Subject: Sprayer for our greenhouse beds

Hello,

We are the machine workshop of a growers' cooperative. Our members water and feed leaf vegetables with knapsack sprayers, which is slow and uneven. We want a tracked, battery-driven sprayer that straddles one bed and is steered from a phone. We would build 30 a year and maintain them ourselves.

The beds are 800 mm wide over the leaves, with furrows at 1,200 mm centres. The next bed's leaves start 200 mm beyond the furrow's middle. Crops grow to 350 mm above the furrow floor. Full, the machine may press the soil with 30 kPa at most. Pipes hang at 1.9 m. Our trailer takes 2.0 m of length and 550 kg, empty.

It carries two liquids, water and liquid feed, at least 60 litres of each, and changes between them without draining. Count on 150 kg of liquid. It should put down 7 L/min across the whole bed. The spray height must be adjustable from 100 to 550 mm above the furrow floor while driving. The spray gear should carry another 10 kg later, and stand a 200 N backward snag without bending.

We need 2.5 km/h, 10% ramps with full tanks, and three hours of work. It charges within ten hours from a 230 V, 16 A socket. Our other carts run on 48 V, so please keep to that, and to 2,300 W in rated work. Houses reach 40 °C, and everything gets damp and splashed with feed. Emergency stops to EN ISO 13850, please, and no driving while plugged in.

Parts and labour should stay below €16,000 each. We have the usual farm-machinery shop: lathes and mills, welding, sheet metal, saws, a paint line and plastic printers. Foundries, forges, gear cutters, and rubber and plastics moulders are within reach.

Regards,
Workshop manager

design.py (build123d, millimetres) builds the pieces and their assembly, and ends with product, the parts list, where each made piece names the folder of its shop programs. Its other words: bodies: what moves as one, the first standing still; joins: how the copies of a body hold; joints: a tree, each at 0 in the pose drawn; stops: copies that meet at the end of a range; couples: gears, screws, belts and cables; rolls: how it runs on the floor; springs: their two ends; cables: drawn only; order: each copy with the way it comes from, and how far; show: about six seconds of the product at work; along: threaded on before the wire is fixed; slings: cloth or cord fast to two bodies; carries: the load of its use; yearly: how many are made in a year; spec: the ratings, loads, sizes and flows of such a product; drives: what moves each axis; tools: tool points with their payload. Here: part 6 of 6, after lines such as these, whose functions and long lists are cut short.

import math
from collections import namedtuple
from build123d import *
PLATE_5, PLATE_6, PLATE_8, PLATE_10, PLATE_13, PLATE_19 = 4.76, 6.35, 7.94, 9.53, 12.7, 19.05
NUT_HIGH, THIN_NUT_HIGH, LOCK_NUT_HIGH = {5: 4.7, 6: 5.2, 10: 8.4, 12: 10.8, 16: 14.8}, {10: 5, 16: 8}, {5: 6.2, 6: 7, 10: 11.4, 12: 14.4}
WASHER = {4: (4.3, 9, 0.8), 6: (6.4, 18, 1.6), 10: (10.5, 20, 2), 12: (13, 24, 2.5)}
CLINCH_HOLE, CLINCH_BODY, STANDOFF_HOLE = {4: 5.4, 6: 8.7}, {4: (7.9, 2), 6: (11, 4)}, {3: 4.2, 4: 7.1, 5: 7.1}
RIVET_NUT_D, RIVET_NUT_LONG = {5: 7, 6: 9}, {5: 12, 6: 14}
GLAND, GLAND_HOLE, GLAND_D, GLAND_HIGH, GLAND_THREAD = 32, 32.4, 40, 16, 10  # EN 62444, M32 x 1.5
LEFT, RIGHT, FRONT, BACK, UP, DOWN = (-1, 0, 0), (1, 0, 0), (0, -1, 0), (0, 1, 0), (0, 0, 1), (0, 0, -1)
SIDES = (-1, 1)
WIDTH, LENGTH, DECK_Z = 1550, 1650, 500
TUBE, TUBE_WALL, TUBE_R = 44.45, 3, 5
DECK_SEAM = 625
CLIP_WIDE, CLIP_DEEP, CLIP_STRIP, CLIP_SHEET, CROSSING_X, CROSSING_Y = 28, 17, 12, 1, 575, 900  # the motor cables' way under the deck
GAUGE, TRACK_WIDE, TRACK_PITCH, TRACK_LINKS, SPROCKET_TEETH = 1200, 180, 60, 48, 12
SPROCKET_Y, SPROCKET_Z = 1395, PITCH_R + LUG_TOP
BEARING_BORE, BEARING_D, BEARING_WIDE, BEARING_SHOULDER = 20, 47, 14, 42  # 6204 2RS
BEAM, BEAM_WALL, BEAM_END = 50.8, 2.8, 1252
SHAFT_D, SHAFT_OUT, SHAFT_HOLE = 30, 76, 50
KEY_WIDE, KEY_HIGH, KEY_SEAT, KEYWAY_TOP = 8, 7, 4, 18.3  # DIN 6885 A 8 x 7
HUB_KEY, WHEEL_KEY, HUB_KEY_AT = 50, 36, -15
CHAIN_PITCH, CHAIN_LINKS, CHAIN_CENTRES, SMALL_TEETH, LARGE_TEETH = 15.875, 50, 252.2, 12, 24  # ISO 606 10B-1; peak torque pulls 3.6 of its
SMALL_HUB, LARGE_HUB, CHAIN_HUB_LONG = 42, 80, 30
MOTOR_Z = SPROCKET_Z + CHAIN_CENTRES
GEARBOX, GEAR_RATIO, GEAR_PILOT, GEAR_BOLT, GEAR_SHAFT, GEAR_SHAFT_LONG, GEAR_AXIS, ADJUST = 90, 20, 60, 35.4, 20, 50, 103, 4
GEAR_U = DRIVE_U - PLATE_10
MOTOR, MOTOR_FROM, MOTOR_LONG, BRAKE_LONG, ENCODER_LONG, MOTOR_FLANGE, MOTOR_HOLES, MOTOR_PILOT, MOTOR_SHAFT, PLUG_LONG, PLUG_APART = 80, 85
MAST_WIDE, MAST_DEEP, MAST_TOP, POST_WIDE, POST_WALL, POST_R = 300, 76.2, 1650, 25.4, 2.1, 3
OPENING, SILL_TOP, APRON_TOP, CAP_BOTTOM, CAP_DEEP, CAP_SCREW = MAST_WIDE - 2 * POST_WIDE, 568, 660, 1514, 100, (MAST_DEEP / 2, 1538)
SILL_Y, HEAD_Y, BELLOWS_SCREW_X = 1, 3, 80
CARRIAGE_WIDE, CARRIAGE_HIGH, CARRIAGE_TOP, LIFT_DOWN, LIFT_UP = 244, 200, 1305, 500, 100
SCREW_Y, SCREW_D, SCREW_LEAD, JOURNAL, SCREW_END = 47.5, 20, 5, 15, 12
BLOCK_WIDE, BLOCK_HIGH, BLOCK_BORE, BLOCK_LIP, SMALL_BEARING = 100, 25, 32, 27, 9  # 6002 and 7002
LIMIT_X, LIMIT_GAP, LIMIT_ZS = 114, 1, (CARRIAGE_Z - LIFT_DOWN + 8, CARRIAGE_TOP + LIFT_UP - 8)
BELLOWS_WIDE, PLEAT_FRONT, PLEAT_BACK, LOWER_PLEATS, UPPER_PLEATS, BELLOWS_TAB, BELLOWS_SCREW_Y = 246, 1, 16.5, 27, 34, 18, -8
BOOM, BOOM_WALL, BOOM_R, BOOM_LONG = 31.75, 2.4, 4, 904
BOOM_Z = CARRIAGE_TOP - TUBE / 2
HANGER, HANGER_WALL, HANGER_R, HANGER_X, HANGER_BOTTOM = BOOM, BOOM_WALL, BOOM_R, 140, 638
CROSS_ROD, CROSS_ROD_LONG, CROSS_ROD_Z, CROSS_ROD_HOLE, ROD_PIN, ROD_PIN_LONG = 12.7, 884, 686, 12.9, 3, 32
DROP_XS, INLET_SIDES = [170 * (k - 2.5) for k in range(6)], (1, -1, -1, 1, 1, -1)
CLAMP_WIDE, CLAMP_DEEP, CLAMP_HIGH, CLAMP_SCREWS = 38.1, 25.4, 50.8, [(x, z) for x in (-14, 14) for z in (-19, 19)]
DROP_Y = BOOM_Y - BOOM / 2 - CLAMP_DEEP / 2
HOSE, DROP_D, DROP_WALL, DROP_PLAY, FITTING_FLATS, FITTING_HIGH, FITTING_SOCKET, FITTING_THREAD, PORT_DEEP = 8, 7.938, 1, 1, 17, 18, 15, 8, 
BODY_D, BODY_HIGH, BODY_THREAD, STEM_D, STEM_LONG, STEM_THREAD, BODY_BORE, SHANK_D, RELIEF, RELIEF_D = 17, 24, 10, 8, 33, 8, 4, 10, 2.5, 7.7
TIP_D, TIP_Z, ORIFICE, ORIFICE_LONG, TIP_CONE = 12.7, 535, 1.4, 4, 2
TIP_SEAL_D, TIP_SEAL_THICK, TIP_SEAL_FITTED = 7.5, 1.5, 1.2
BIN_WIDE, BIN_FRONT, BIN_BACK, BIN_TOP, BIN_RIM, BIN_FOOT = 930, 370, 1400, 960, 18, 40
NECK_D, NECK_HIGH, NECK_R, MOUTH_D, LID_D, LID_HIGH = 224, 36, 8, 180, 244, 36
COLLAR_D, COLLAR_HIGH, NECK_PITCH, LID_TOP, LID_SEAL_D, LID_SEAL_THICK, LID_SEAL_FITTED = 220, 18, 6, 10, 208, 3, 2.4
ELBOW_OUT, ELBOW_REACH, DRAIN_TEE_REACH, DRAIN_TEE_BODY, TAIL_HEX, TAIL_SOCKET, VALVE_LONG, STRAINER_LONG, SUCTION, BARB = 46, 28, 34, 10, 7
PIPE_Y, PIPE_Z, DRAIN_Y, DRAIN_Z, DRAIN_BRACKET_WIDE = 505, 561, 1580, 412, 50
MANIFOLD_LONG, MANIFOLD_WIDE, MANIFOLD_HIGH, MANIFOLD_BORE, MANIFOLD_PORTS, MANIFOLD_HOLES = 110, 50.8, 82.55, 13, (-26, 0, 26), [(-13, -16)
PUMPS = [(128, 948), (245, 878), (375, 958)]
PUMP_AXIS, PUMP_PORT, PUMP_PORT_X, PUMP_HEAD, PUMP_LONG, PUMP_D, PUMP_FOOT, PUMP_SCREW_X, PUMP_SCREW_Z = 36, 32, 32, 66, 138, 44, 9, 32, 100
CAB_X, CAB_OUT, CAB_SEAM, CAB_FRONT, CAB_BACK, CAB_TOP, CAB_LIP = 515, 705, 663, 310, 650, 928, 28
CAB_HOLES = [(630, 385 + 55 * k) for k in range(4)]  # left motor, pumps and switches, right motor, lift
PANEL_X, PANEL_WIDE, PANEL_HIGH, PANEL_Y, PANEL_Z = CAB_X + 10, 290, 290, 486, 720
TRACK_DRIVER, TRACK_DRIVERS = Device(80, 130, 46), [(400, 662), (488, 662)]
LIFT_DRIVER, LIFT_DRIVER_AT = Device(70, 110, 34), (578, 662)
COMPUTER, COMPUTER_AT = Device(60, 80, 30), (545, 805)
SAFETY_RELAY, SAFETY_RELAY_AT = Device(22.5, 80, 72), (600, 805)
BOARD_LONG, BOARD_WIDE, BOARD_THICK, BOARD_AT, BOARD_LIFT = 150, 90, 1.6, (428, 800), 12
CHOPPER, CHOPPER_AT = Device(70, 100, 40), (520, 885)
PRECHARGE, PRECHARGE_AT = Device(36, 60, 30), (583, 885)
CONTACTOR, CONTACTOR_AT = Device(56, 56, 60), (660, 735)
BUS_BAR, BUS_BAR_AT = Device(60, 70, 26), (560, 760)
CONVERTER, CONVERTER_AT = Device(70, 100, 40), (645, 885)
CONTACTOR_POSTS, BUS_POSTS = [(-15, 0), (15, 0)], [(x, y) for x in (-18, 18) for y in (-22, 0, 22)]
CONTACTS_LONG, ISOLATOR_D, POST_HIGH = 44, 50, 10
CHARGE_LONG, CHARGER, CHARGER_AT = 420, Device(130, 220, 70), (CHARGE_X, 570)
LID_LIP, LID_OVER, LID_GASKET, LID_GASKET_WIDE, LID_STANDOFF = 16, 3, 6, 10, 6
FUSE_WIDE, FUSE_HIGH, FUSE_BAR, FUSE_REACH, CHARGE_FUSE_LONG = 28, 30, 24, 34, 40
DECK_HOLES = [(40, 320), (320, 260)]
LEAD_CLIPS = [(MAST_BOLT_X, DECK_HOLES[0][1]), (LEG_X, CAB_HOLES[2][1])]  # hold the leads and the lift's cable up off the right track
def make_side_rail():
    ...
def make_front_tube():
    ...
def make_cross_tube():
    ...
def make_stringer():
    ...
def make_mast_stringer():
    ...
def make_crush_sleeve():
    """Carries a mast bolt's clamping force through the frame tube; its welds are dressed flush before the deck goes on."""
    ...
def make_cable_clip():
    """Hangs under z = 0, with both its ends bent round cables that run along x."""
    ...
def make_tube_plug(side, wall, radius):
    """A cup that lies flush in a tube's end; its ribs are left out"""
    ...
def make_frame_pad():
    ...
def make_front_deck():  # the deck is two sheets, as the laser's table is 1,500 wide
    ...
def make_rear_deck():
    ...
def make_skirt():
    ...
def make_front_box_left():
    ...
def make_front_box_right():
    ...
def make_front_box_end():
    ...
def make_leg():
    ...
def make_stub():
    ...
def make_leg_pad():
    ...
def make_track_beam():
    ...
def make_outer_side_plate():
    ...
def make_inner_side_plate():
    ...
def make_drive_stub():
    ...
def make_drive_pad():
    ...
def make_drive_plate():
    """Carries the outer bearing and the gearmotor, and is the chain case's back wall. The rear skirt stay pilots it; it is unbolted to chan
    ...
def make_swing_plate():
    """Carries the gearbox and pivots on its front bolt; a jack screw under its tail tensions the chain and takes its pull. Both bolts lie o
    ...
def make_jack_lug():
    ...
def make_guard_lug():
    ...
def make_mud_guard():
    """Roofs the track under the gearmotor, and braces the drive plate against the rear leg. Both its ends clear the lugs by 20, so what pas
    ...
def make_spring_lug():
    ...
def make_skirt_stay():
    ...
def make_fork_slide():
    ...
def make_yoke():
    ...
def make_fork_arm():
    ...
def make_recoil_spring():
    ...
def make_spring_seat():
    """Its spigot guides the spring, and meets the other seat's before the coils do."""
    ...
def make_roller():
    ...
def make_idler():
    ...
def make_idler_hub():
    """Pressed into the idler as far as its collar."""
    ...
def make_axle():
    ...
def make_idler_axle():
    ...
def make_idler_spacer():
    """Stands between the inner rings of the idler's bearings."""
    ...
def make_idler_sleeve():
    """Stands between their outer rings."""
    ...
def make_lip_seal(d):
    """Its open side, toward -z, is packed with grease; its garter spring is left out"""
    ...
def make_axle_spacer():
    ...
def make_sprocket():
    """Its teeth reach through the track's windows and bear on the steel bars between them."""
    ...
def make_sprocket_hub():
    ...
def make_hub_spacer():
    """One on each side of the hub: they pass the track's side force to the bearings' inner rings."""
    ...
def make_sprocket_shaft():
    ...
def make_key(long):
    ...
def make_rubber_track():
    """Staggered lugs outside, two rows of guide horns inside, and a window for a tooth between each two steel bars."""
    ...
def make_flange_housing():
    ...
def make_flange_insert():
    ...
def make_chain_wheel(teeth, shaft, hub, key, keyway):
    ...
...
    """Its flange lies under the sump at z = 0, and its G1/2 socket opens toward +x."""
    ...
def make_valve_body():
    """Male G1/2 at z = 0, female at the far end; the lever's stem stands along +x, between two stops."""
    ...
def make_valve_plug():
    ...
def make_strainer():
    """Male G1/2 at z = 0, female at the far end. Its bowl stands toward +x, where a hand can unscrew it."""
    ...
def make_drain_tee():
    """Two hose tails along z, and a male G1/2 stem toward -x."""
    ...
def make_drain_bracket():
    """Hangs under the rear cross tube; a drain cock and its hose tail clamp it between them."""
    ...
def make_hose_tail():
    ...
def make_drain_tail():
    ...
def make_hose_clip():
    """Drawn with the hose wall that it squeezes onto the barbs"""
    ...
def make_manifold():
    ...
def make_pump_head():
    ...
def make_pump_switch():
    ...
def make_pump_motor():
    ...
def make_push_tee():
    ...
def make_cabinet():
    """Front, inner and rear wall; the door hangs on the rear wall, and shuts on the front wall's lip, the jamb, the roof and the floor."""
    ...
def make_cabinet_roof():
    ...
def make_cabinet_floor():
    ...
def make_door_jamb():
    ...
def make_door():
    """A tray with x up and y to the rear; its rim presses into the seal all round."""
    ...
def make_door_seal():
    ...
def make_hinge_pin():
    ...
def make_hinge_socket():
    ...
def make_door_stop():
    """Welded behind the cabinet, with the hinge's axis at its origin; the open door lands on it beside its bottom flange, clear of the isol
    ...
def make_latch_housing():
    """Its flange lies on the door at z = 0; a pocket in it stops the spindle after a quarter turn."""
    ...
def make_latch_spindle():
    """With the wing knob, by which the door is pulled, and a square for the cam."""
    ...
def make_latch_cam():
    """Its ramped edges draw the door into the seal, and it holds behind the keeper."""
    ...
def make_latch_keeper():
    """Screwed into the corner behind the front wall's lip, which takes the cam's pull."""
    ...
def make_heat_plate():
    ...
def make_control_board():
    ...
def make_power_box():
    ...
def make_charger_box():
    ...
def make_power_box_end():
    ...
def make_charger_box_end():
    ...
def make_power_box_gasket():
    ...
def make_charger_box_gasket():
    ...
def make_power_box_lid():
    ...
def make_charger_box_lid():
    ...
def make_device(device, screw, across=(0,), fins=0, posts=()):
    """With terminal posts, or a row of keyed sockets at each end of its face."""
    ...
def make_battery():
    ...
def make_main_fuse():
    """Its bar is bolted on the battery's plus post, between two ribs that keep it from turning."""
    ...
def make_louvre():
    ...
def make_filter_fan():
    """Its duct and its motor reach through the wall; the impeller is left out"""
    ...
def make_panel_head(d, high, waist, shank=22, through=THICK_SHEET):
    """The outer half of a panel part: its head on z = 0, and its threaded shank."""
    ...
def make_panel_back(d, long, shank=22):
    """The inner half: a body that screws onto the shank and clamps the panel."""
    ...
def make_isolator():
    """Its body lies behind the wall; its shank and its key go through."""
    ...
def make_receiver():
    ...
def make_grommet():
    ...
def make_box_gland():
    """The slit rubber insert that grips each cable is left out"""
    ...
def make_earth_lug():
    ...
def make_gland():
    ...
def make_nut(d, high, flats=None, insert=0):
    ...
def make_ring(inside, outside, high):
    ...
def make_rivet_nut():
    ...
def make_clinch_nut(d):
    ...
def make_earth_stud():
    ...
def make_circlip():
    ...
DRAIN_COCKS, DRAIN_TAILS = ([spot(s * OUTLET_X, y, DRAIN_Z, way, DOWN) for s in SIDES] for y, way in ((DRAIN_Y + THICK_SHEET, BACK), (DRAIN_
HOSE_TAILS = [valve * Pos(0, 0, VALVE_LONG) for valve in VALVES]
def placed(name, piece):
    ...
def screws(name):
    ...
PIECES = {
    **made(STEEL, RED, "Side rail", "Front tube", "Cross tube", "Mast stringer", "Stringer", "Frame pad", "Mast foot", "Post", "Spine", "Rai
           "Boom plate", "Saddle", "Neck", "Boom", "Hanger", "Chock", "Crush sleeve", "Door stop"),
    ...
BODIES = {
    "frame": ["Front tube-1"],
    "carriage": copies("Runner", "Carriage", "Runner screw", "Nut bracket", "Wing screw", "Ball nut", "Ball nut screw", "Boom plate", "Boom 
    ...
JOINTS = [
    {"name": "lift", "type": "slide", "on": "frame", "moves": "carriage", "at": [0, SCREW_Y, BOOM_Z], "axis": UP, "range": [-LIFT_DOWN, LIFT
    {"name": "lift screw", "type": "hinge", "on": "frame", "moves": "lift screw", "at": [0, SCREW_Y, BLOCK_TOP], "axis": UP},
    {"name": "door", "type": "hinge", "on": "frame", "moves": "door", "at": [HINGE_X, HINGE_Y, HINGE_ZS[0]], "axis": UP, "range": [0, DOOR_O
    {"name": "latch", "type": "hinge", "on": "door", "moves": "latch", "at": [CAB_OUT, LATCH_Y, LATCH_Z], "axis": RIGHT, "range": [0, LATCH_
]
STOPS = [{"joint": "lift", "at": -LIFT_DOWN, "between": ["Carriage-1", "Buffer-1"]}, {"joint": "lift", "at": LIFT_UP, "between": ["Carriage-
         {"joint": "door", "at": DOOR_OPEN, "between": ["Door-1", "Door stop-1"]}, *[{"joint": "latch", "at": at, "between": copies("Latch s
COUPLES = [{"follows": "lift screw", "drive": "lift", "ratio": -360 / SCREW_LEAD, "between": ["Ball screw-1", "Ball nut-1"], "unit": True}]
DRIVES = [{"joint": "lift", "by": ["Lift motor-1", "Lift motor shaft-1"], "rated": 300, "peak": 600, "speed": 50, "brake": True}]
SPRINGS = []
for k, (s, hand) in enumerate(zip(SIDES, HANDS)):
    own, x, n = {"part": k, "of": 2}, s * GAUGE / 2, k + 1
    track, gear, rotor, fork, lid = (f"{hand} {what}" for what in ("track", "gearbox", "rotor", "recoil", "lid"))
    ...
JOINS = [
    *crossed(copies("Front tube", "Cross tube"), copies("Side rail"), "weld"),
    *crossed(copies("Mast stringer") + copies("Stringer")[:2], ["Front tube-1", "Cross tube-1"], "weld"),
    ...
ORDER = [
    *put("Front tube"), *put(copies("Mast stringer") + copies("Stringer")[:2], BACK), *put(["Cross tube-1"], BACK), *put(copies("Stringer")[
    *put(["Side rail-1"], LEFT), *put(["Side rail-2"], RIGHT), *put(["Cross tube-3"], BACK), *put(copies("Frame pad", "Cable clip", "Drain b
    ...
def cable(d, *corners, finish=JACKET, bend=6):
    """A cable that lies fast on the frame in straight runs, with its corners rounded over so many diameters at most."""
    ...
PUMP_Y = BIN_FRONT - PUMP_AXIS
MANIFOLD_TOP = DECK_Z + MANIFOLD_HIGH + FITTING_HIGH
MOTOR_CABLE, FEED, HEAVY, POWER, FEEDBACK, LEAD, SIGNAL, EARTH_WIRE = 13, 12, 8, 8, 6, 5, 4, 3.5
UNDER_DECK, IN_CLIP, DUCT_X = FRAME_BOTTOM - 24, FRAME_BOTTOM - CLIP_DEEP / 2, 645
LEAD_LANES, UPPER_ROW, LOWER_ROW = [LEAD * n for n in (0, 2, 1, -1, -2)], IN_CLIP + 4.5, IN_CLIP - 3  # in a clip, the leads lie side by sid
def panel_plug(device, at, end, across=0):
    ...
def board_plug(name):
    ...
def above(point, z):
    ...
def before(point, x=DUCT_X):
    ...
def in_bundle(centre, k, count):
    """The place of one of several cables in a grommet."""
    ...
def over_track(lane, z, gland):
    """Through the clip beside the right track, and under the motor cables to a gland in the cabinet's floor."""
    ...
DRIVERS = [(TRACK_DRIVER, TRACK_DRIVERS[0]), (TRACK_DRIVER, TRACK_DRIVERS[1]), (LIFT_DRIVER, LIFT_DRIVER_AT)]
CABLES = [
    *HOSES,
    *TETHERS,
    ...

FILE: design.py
for s, driver, (x, y) in zip(SIDES, DRIVERS, CAB_HOLES[::2]):
    for t, d, off in ((1, MOTOR_CABLE, 4), (-1, FEEDBACK, -8)):
        plug = (s * (GAUGE / 2 + GEAR_U - GEAR_AXIS) + t * PLUG_APART, SPROCKET_Y + MOTOR_END - PLUG_LONG, MOTOR_Z)
        end = panel_plug(*driver, -1, y - driver[1][0] + 20 * (t < 0))
        if s < 0:
            way = [(plug[0], CROSSING_Y + off, IN_CLIP), (CROSSING_X + off, CROSSING_Y + off, IN_CLIP), (CROSSING_X + off, y + 90, IN_CLIP)]
        else:
            way = [(x + off, CROSSING_Y, MOTOR_Z), (x + off, DECK_SEAM + 100, IN_CLIP)]
        CABLES += [cable(d, plug, (plug[0], plug[1] - 60, MOTOR_Z), *way, (x + off, y, IN_CLIP), *[(x + off, y, 545)] * (t < 0), before(end, x + off), end, bend=3.4)]
LEADS = [*[(f"pump {k + 1}", LEAD, [(x, PUMP_Y, z - PUMP_LONG), (x, PUMP_Y, z - PUMP_LONG - 40), (x + 10, BIN_FRONT - 10, 570 + x / 3), (100, BIN_FRONT - 10, 600)]) for k, (x, z) in enumerate(PUMPS)],
         *[(name, SIGNAL, [(LIMIT_X, MAST_DEEP + 14, z), (LIMIT_X, MAST_DEEP + 34, z), (LIMIT_X, MAST_DEEP + 34, 540)]) for name, z in zip(("lower limit", "upper limit"), LIMIT_ZS)]]
for k, (name, d, start) in enumerate(LEADS):
    down, up = in_bundle(DECK_HOLES[0], k, len(LEADS)), in_bundle(CAB_HOLES[1], k, len(LEADS))
    clipped = [(x, LEAD_CLIPS[0][1] + LEAD_LANES[k], UPPER_ROW) for x in (down[0], LEAD_CLIPS[0][0] + 50)]
    CABLES += [cable(d, *start, above(down, 550), *clipped, *over_track(LEAD_LANES[k], UPPER_ROW, up), above(up, 540), before(board_plug(name), 618), board_plug(name))]


if __name__ == "__main__":
    frame_plug, fitting, tube_fitting, grommet = make_tube_plug(TUBE, TUBE_WALL, TUBE_R), make_push_fitting(), make_compression_fitting(), make_grommet()
    small_inner, small_outer = make_ring(JOURNAL, 20.4, SMALL_BEARING), make_ring(21, BLOCK_BORE, SMALL_BEARING)
    assembly = Compound(children=[
        *placed("Side rail", make_side_rail()),  # Side rail
        *placed("Front tube", make_front_tube()),  # Front tube
        *placed("Cross tube", make_cross_tube()),  # Cross tube
        *placed("Mast stringer", make_mast_stringer()),  # Mast stringer
        *placed("Stringer", make_stringer()),  # Stringer
        *placed("Frame pad", make_frame_pad()),  # Frame pad
        *placed("Cable clip", make_cable_clip()),  # Cable clip
        *placed("Drain bracket", make_drain_bracket()),  # Drain bracket
        *placed("Crush sleeve", make_crush_sleeve()),  # Crush sleeve
        *placed("Side rail plug", frame_plug),  # Side rail plug
        *placed("Skirt nut", make_ring(6, RIVET_NUT_D[6], RIVET_NUT_LONG[6])),  # Skirt nut
        *placed("Front deck", make_front_deck()),  # Front deck
        *placed("Rear deck", make_rear_deck()),  # Rear deck
        *placed("Deck nut", make_clinch_nut(6)),  # Deck nut
        *placed("Skirt", make_skirt()),  # Skirt
        *placed("Front box left", make_front_box_left()),  # Front box left
        *placed("Front box right", make_front_box_right()),  # Front box right
        *placed("Front box end", make_front_box_end()),  # Front box end
        *screws("Front box screw"),  # Front box screw
        *screws("Skirt screw"),  # Skirt screw
        *screws("Stay screw"),  # Stay screw
        *placed("Track beam", make_track_beam()),  # Track beam
        *placed("Inner side plate", make_inner_side_plate()),  # Inner side plate
        *placed("Outer side plate", make_outer_side_plate()),  # Outer side plate
        *placed("Spring lug", make_spring_lug()),  # Spring lug
        *placed("Stub", make_stub()),  # Stub
        *placed("Leg", make_leg()),  # Leg
        *placed("Leg pad", make_leg_pad()),  # Leg pad
        *placed("Leg washer", make_ring(*WASHER[12])),  # Leg washer
        *screws("Leg bolt"),  # Leg bolt
        *placed("Leg plug", frame_plug),  # Leg plug
        *placed("Beam plug", make_tube_plug(BEAM, BEAM_WALL, TUBE_R)),  # Beam plug
        *placed("Drive stub", make_drive_stub()),  # Drive stub
        *placed("Drive pad", make_drive_pad()),  # Drive pad
        *placed("Drive plate", make_drive_plate()),  # Drive plate
        *placed("Drive washer", make_ring(*WASHER[12])),  # Drive washer
        *screws("Drive bolt"),  # Drive bolt
        *placed("Skirt stay", make_skirt_stay()),  # Skirt stay
        *placed("Fork slide", make_fork_slide()),  # Fork slide
        *placed("Yoke", make_yoke()),  # Yoke
        *placed("Fork arm", make_fork_arm()),  # Fork arm
        *screws("Tension rod"),  # Tension rod
        *placed("Rod lock nut", make_nut(16, THIN_NUT_HIGH[16])),  # Rod lock nut
        *placed("Rod nut", make_nut(16, NUT_HIGH[16])),  # Rod nut
        *placed("Spring seat", make_spring_seat()),  # Spring seat
        *placed("Recoil spring", make_recoil_spring()),  # Recoil spring
        *placed("Idler", make_idler()),  # Idler
        *placed("Idler hub", make_idler_hub()),  # Idler hub
        *placed("Idler axle", make_idler_axle()),  # Idler axle
        *placed("Idler spacer", make_idler_spacer()),  # Idler spacer
        *placed("Idler sleeve", make_idler_sleeve()),  # Idler sleeve
        *screws("Idler bolt"),  # Idler bolt
        *placed("Roller", make_roller()),  # Roller
        *placed("Axle", make_axle()),  # Axle
        *placed("Axle spacer", make_axle_spacer()),  # Axle spacer
        *placed("Wheel bearing inner", make_ring(BEARING_BORE, 28.6, BEARING_WIDE)),  # Wheel bearing inner
        *placed("Wheel bearing outer", make_ring(29.2, BEARING_D, BEARING_WIDE)),  # Wheel bearing outer
        *placed("Circlip", make_circlip()),  # Circlip
        *placed("Inner lip seal", make_lip_seal(BEARING_SHOULDER)),  # Inner lip seal
        *placed("Outer lip seal", make_lip_seal(BEARING_D)),  # Outer lip seal
        *placed("Wheel washer", make_ring(*WASHER[12])),  # Wheel washer
        *screws("Wheel bolt"),  # Wheel bolt
        *placed("Wheel nut", make_nut(12, NUT_HIGH[12], insert=LOCK_NUT_HIGH[12])),  # Wheel nut
        *placed("Rubber track", make_rubber_track()),  # Rubber track
        *placed("Sprocket", make_sprocket()),  # Sprocket
        *placed("Sprocket hub", make_sprocket_hub()),  # Sprocket hub
        *placed("Sprocket shaft", make_sprocket_shaft()),  # Sprocket shaft
        *placed("Hub spacer", make_hub_spacer()),  # Hub spacer
        *screws("Sprocket bolt"),  # Sprocket bolt
        *placed("Hub key", make_key(HUB_KEY)),  # Hub key
        *placed("Chain wheel key", make_key(WHEEL_KEY)),  # Chain wheel key
        *screws("Hub set screw"),  # Hub set screw
        *placed("Flange housing", make_flange_housing()),  # Flange housing
        *placed("Flange insert", make_flange_insert()),  # Flange insert
        *screws("Flange bolt"),  # Flange bolt
        *placed("Flange nut", make_nut(10, NUT_HIGH[10], insert=LOCK_NUT_HIGH[10])),  # Flange nut
        *screws("Insert set screw"),  # Insert set screw
        *placed("Large chain wheel", make_chain_wheel(LARGE_TEETH, SHAFT_D, LARGE_HUB, KEY_WIDE, KEYWAY_TOP)),  # Large chain wheel
        *placed("Small chain wheel", make_chain_wheel(SMALL_TEETH, GEAR_SHAFT, SMALL_HUB, 6, 12.8)),  # Small chain wheel
        *screws("Large wheel set screw"),  # Large wheel set screw
        *screws("Small wheel set screw"),  # Small wheel set screw
        *placed("Drive chain", make_chain()),  # Drive chain
        *placed("Gearbox", make_gearbox()),  # Gearbox
        *placed("Gearbox shaft", make_gearbox_shaft()),  # Gearbox shaft
        *placed("Gearbox input", make_gearbox_input()),  # Gearbox input
        *placed("Track motor", make_track_motor()),  # Track motor
        *placed("Motor rotor", make_motor_rotor()),  # Motor rotor
        *screws("Motor screw"),  # Motor screw
        *placed("Swing plate", make_swing_plate()),  # Swing plate
        *screws("Gearbox bolt"),  # Gearbox bolt
        *placed("Swing washer", make_ring(*WASHER[12])),  # Swing washer
        *screws("Swing bolt"),  # Swing bolt
        *placed("Jack lug", make_jack_lug()),  # Jack lug
        *screws("Jack screw"),  # Jack screw
        *placed("Jack nut", make_nut(10, THIN_NUT_HIGH[10])),  # Jack nut
        *placed("Mud guard", make_mud_guard()),  # Mud guard
        *placed("Guard nut", make_clinch_nut(6)),  # Guard nut
        *screws("Guard screw"),  # Guard screw
        *placed("Guard lug", make_guard_lug()),  # Guard lug
        *screws("Guard bolt"),  # Guard bolt
        *placed("Case gasket", make_case_gasket()),  # Case gasket
        *placed("Chain case", make_chain_case()),  # Chain case
        *placed("Case flange", make_case_flange()),  # Case flange
        *screws("Case screw"),  # Case screw
        *placed("Mast foot", make_mast_foot()),  # Mast foot
        *placed("Post", make_post()),  # Post
        *placed("Spine", make_spine()),  # Spine
        *placed("Rail seat", make_rail_seat()),  # Rail seat
        *placed("Gusset", make_gusset()),  # Gusset
        *placed("Sill", make_sill()),  # Sill
        *placed("Head strip", make_head_strip()),  # Head strip
        *screws("Mast bolt"),  # Mast bolt
        *placed("Mast washer", make_ring(*WASHER[10])),  # Mast washer
        *placed("Mast nut", make_nut(10, NUT_HIGH[10], insert=LOCK_NUT_HIGH[10])),  # Mast nut
        *placed("Apron", make_apron()),  # Apron
        *placed("Apron nut", make_clinch_nut(4)),  # Apron nut
        *screws("Apron screw"),  # Apron screw
        *placed("Rivet nut", make_rivet_nut()),  # Rivet nut
        *placed("Cap", make_cap()),  # Cap
        *placed("Cap top", make_cap_top()),  # Cap top
        *screws("Cap screw"),  # Cap screw
        *placed("Lower bellows", make_bellows(BOOM_Z - TUBE / 2 - APRON_TOP, LOWER_PLEATS, SILL_Y + PLATE_5)),  # Lower bellows
        *placed("Upper bellows", make_bellows(CAP_BOTTOM - CARRIAGE_TOP, UPPER_PLEATS, HEAD_Y)),  # Upper bellows
        *screws("Bellows screw"),  # Bellows screw
        *screws("Saddle screw"),  # Saddle screw
        *placed("Rail", make_rail()),  # Rail
        *screws("Rail screw"),  # Rail screw
        *placed("Runner", make_runner()),  # Runner

        *placed("Carriage", make_carriage()),  # Carriage
        *screws("Runner screw"),  # Runner screw
        *placed("Nut bracket", make_nut_bracket()),  # Nut bracket
        *screws("Wing screw"),  # Wing screw
        *placed("Ball nut", make_ball_nut()),  # Ball nut
        *screws("Ball nut screw"),  # Ball nut screw
        *placed("Ball screw", make_ball_screw()),  # Ball screw
        *placed("Bearing block", make_bearing_block()),  # Bearing block
        *screws("Block screw"),  # Block screw
        *placed("Bearing cover", make_bearing_cover()),  # Bearing cover
        *screws("Cover screw"),  # Cover screw
        *placed("Foot bearing inner", small_inner),  # Foot bearing inner
        *placed("Foot bearing outer", small_outer),  # Foot bearing outer
        *placed("Thrust bearing inner", small_inner),  # Thrust bearing inner
        *placed("Thrust bearing outer", small_outer),  # Thrust bearing outer
        *placed("Screw lock nut", make_screw_nut()),  # Screw lock nut
        *placed("Buffer", make_buffer()),  # Buffer
        *placed("Pillar", make_pillar()),  # Pillar
        *placed("Motor plate", make_motor_plate()),  # Motor plate
        *screws("Pillar screw"),  # Pillar screw
        *placed("Coupling", make_coupling()),  # Coupling
        *screws("Coupling screw"),  # Coupling screw
        *placed("Lift motor", make_lift_motor()),  # Lift motor
        *placed("Lift motor shaft", make_lift_motor_shaft()),  # Lift motor shaft
        *screws("Lift motor screw"),  # Lift motor screw
        *placed("Limit switch", make_limit_switch()),  # Limit switch
        *placed("Boom plate", make_boom_plate()),  # Boom plate
        *screws("Boom screw"),  # Boom screw
        *placed("Saddle", make_saddle()),  # Saddle
        *placed("Neck", make_neck()),  # Neck
        *placed("Boom", make_boom()),  # Boom
        *placed("Hanger", make_hanger()),  # Hanger
        *placed("Saddle plug", frame_plug),  # Saddle plug
        *placed("Boom plug", make_tube_plug(BOOM, BOOM_WALL, BOOM_R)),  # Boom plug
        *placed("Hanger plug", make_tube_plug(HANGER, HANGER_WALL, HANGER_R)),  # Hanger plug
        *placed("Cross rod", make_cross_rod()),  # Cross rod
        *placed("Cross rod pin", make_ring(1.8, ROD_PIN, ROD_PIN_LONG)),  # Cross rod pin
        *placed("Boom block", make_boom_block()),  # Boom block
        *placed("Back plate", make_back_plate()),  # Back plate
        *screws("Clamp screw"),  # Clamp screw
        *placed("Inlet fitting", fitting),  # Inlet fitting
        *placed("Port plug", make_port_plug()),  # Port plug
        *placed("Drop fitting", tube_fitting),  # Drop fitting
        *placed("Drop tube", make_drop_tube()),  # Drop tube
        *placed("Nozzle holder", make_nozzle_holder()),  # Nozzle holder
        *screws("Pinch screw"),  # Pinch screw
        *placed("Nozzle bracket", make_nozzle_bracket()),  # Nozzle bracket
        *screws("Bracket screw"),  # Bracket screw
        *placed("Nozzle body", make_nozzle_body()),  # Nozzle body
        *placed("Nozzle fitting", tube_fitting),  # Nozzle fitting
        *placed("Nozzle nut", make_nut(10, THIN_NUT_HIGH[10])),  # Nozzle nut
        *placed("Nozzle tip", make_nozzle_tip()),  # Nozzle tip
        *placed("Tip seal", make_ring(BODY_BORE, TIP_SEAL_D, TIP_SEAL_THICK)),  # Tip seal
        *placed("Bin left", make_bin_left()),  # Bin left
        *placed("Bin right", make_bin_right()),  # Bin right
        *placed("Bin front", make_bin_front()),  # Bin front
        *placed("Bin rear", make_bin_rear()),  # Bin rear
        *screws("Bin screw"),  # Bin screw
        *placed("Chock", make_chock()),  # Chock
        *placed("Tank left", make_tank_left()),  # Tank left
        *placed("Tank right", make_tank_right()),  # Tank right
        *placed("Filler neck", make_filler_neck()),  # Filler neck
        *placed("Tank lid", make_tank_lid()),  # Tank lid
        *placed("Breather valve", make_breather_valve()),  # Breather valve
        *placed("Tank lid seal", make_ring(MOUTH_D - 4, LID_SEAL_D, LID_SEAL_THICK)),  # Tank lid seal
        *placed("Tank strap", make_tank_strap()),  # Tank strap
        *placed("Strap cushion", make_strap_cushion()),  # Strap cushion
        *placed("Spade bolt", make_spade_bolt()),  # Spade bolt
        *placed("Strap washer", make_ring(*WASHER[6])),  # Strap washer
        *placed("Strap nut", make_nut(6, NUT_HIGH[6], insert=LOCK_NUT_HIGH[6])),  # Strap nut
        *placed("Outlet elbow", make_outlet_elbow()),  # Outlet elbow
        *placed("Drain tee", make_drain_tee()),  # Drain tee
        *placed("Valve body", make_valve_body()),  # Valve body
        *placed("Valve plug", make_valve_plug()),  # Valve plug
        *placed("Strainer", make_strainer()),  # Strainer
        *placed("Manifold", make_manifold()),  # Manifold
        *placed("Manifold washer", make_ring(*WASHER[6])),  # Manifold washer
        *screws("Manifold screw"),  # Manifold screw
        *placed("Hose tail", make_hose_tail()),  # Hose tail
        *placed("Drain tail", make_drain_tail()),  # Drain tail
        *placed("Hose clip", make_hose_clip()),  # Hose clip
        *placed("Manifold fitting", fitting),  # Manifold fitting
        *placed("Pump motor", make_pump_motor()),  # Pump motor
        *placed("Pump head", make_pump_head()),  # Pump head
        *placed("Pump switch", make_pump_switch()),  # Pump switch
        *screws("Head screw"),  # Head screw
        *placed("Pump tee", make_push_tee()),  # Pump tee
        *placed("Pump fitting", fitting),  # Pump fitting
        *screws("Pump screw"),  # Pump screw
        *placed("Pump nut", make_clinch_nut(6)),  # Pump nut
        *placed("Bin grommet", grommet),  # Bin grommet
        *placed("Deck grommet", grommet),  # Deck grommet
        *placed("Cabinet", make_cabinet()),  # Cabinet
        *placed("Cabinet roof", make_cabinet_roof()),  # Cabinet roof
        *placed("Cabinet floor", make_cabinet_floor()),  # Cabinet floor
        *screws("Cabinet screw"),  # Cabinet screw
        *placed("Box gland", make_box_gland()),  # Box gland
        *placed("Box gland nut", make_nut(GLAND, 5, flats=36)),  # Box gland nut
        *placed("Gland", make_gland()),  # Gland
        *placed("Gland nut", make_nut(16, 5, flats=22)),  # Gland nut
        *screws("Keeper screw"),  # Keeper screw
        *placed("Latch keeper", make_latch_keeper()),  # Latch keeper
        *placed("Keeper nut", make_nut(6, NUT_HIGH[6], insert=LOCK_NUT_HIGH[6])),  # Keeper nut
        *placed("Door", make_door()),  # Door
        *placed("Door jamb", make_door_jamb()),  # Door jamb
        *placed("Door seal", make_door_seal()),  # Door seal
        *placed("Hinge pin", make_hinge_pin()),  # Hinge pin
        *placed("Hinge socket", make_hinge_socket()),  # Hinge socket
        *placed("Latch housing", make_latch_housing()),  # Latch housing
        *placed("Latch spindle", make_latch_spindle()),  # Latch spindle
        *placed("Latch cam", make_latch_cam()),  # Latch cam
        *placed("Latch washer", make_ring(*WASHER[6])),  # Latch washer
        *screws("Latch screw"),  # Latch screw
        *placed("Latch nut", make_nut(22, 5, flats=27)),  # Latch nut
        *placed("Door stop", make_door_stop()),  # Door stop
        *placed("Cabinet fan", make_filter_fan()),  # Cabinet fan
        *placed("Charger fan", make_filter_fan()),  # Charger fan
        *placed("Louvre", make_louvre()),  # Louvre
        *placed("Hood nut", make_clinch_nut(4)),  # Hood nut
        *screws("Hood screw"),  # Hood screw
        *placed("Panel standoff", make_ring(5, STANDOFF_HOLE[5], PANEL_X - CAB_X)),  # Panel standoff
        *placed("Heat plate", make_heat_plate()),  # Heat plate
        *screws("Panel screw"),  # Panel screw
        *placed("Track driver", make_device(TRACK_DRIVER, 4, fins=7)),  # Track driver
        *placed("Lift driver", make_device(LIFT_DRIVER, 4, fins=6)),  # Lift driver
        *placed("Computer", make_device(COMPUTER, 4, fins=5)),  # Computer
        *placed("Safety relay", make_device(SAFETY_RELAY, 4)),  # Safety relay
        *screws("Device screw"),  # Device screw
        *placed("Board standoff", make_ring(3, STANDOFF_HOLE[3], BOARD_LIFT)),  # Board standoff
        *placed("Control board", make_control_board()),  # Control board
        *screws("Board screw"),  # Board screw
        *placed("Stop button", make_panel_head(40, 24, 18)),  # Stop button
        *placed("Stop contacts", make_panel_back(34, CONTACTS_LONG)),  # Stop contacts
        *placed("Reset button", make_panel_head(24, 13, 22.5)),  # Reset button
        *placed("Reset contacts", make_panel_back(30, CONTACTS_LONG)),  # Reset contacts
        *placed("Receiver", make_receiver()),  # Receiver
        *placed("Receiver nut", make_clinch_nut(4)),  # Receiver nut
        *screws("Receiver screw"),  # Receiver screw
        *placed("Battery", make_battery()),  # Battery
        *placed("Battery strap", make_battery_strap()),  # Battery strap
        *placed("Power box", make_power_box()),  # Power box
        *placed("Power box end", make_power_box_end()),  # Power box end
        *placed("Power box lid", make_power_box_lid()),  # Power box lid
        *placed("Power box gasket", make_power_box_gasket()),  # Power box gasket
        *placed("Main fuse", make_main_fuse()),  # Main fuse
        *screws("Terminal bolt"),  # Terminal bolt
        *placed("Charge fuse", make_panel_back(30, CHARGE_FUSE_LONG)),  # Charge fuse
        *placed("Brake chopper", make_device(CHOPPER, 6, fins=6)),  # Brake chopper
        *placed("Precharge relay", make_device(PRECHARGE, 6)),  # Precharge relay
        *placed("Contactor", make_device(CONTACTOR, 6, posts=CONTACTOR_POSTS)),  # Contactor
        *placed("Bus bar", make_device(BUS_BAR, 6, posts=BUS_POSTS)),  # Bus bar
        *placed("Converter", make_device(CONVERTER, 6, fins=6)),  # Converter
        *screws("Lug screw"),  # Lug screw
        *placed("Isolator", make_isolator()),  # Isolator
        *placed("Isolator nut", make_ring(22, 30, 6)),  # Isolator nut
        *placed("Charger box", make_charger_box()),  # Charger box
        *placed("Charger box end", make_charger_box_end()),  # Charger box end
        *placed("Charger box lid", make_charger_box_lid()),  # Charger box lid
        *placed("Charger box gasket", make_charger_box_gasket()),  # Charger box gasket
        *placed("Charger", make_device(CHARGER, 6, across=(-45, 45), fins=11)),  # Charger
        *placed("Earth stud", make_earth_stud()),  # Earth stud
        *placed("Earth lug", make_earth_lug()),  # Earth lug
        *placed("Earth nut", make_nut(5, NUT_HIGH[5], insert=LOCK_NUT_HIGH[5])),  # Earth nut
        *placed("Charge socket", make_panel_head(32, 14, 28, shank=GLAND)),  # Charge socket
        *placed("Socket shell", make_panel_back(42, CONTACTS_LONG, shank=GLAND)),  # Socket shell
        *placed("Lid nut", make_ring(4, STANDOFF_HOLE[4], LID_STANDOFF)),  # Lid nut
        *placed("Lid washer", make_ring(*WASHER[4])),  # Lid washer
        *screws("Lid screw"),  # Lid screw
    ])

product = {
    "name": "Tracked greenhouse bed sprayer",
    "yearly": 30,
    "pieces": PIECES,
    "bodies": BODIES,
    "joins": JOINS,
    "joints": JOINTS,
    "stops": STOPS,
    "couples": COUPLES,
    "springs": SPRINGS,
    # The bellows are fast to both bodies and fold, but the buffers end the stroke at three quarters of their 945 of cloth
    "slings": [["Lower bellows-1", "frame", "carriage"], ["Upper bellows-1", "frame", "carriage"]],
    "drives": DRIVES,
    "tools": [{"on": "Boom-1", "at": [0, DROP_Y, TIP_Z], "payload_kg": 10}],
    "rolls": {"along": FRONT, "wheels": [["left track", "Sprocket-1"], ["right track", "Sprocket-2"]]},
    "cables": CABLES,
    "order": ORDER,
    "show": [{"move": {"lift": -350}, "seconds": 2}, {"move": {"roll": 1440}, "seconds": 2.5, "steady": True}, {"move": {"lift": 0}, "seconds": 2}],
    "carries": [{"on": ["Tank left-1", "Tank right-1"], "newtons": 1470}],
    "spec": {"grams": 450000, "size": [WIDTH, None, MAST_TOP], "volts": 48, "watts": 2300, "loads": [
        {"in": "Boom block-1", "bar": 4}, {"in": "Tank right-1", "bar": 0.04}, {"joint": "right track", "newton_metres": 220},
        {"on": "Boom-1", "newtons": 100, "way": DOWN}, {"on": "Cross rod-1", "newtons": 200, "way": BACK}], "flows": [
        {"of": "water", "bar": 4, "in": [DROP_XS[0] + CLAMP_WIDE / 2 + FITTING_HIGH - 2, DROP_Y, BOOM_Z], "out": [DROP_XS[0], DROP_Y, TIP_Z + 1], "bore": ORIFICE},
        {"of": "water", "bar": 0.05, "in": list((HOSE_TAILS[1] * Pos(0, 0, 32)).position), "out": [MANIFOLD_PORTS[2], PIPE_Y, MANIFOLD_TOP - 2], "open": {"right valve": 0}, "shut": {"right valve": -90}, "bore": 6},
        {"of": "water", "bar": 0.05, "in": list((DRAIN_TAILS[1] * Pos(0, 0, 40)).position), "out": list((DRAIN_COCKS[1] * Pos(0, 0, VALVE_LONG - 2)).position),
         "open": {"right drain": 90}, "shut": {"right drain": 0}, "bore": 10}]},
}
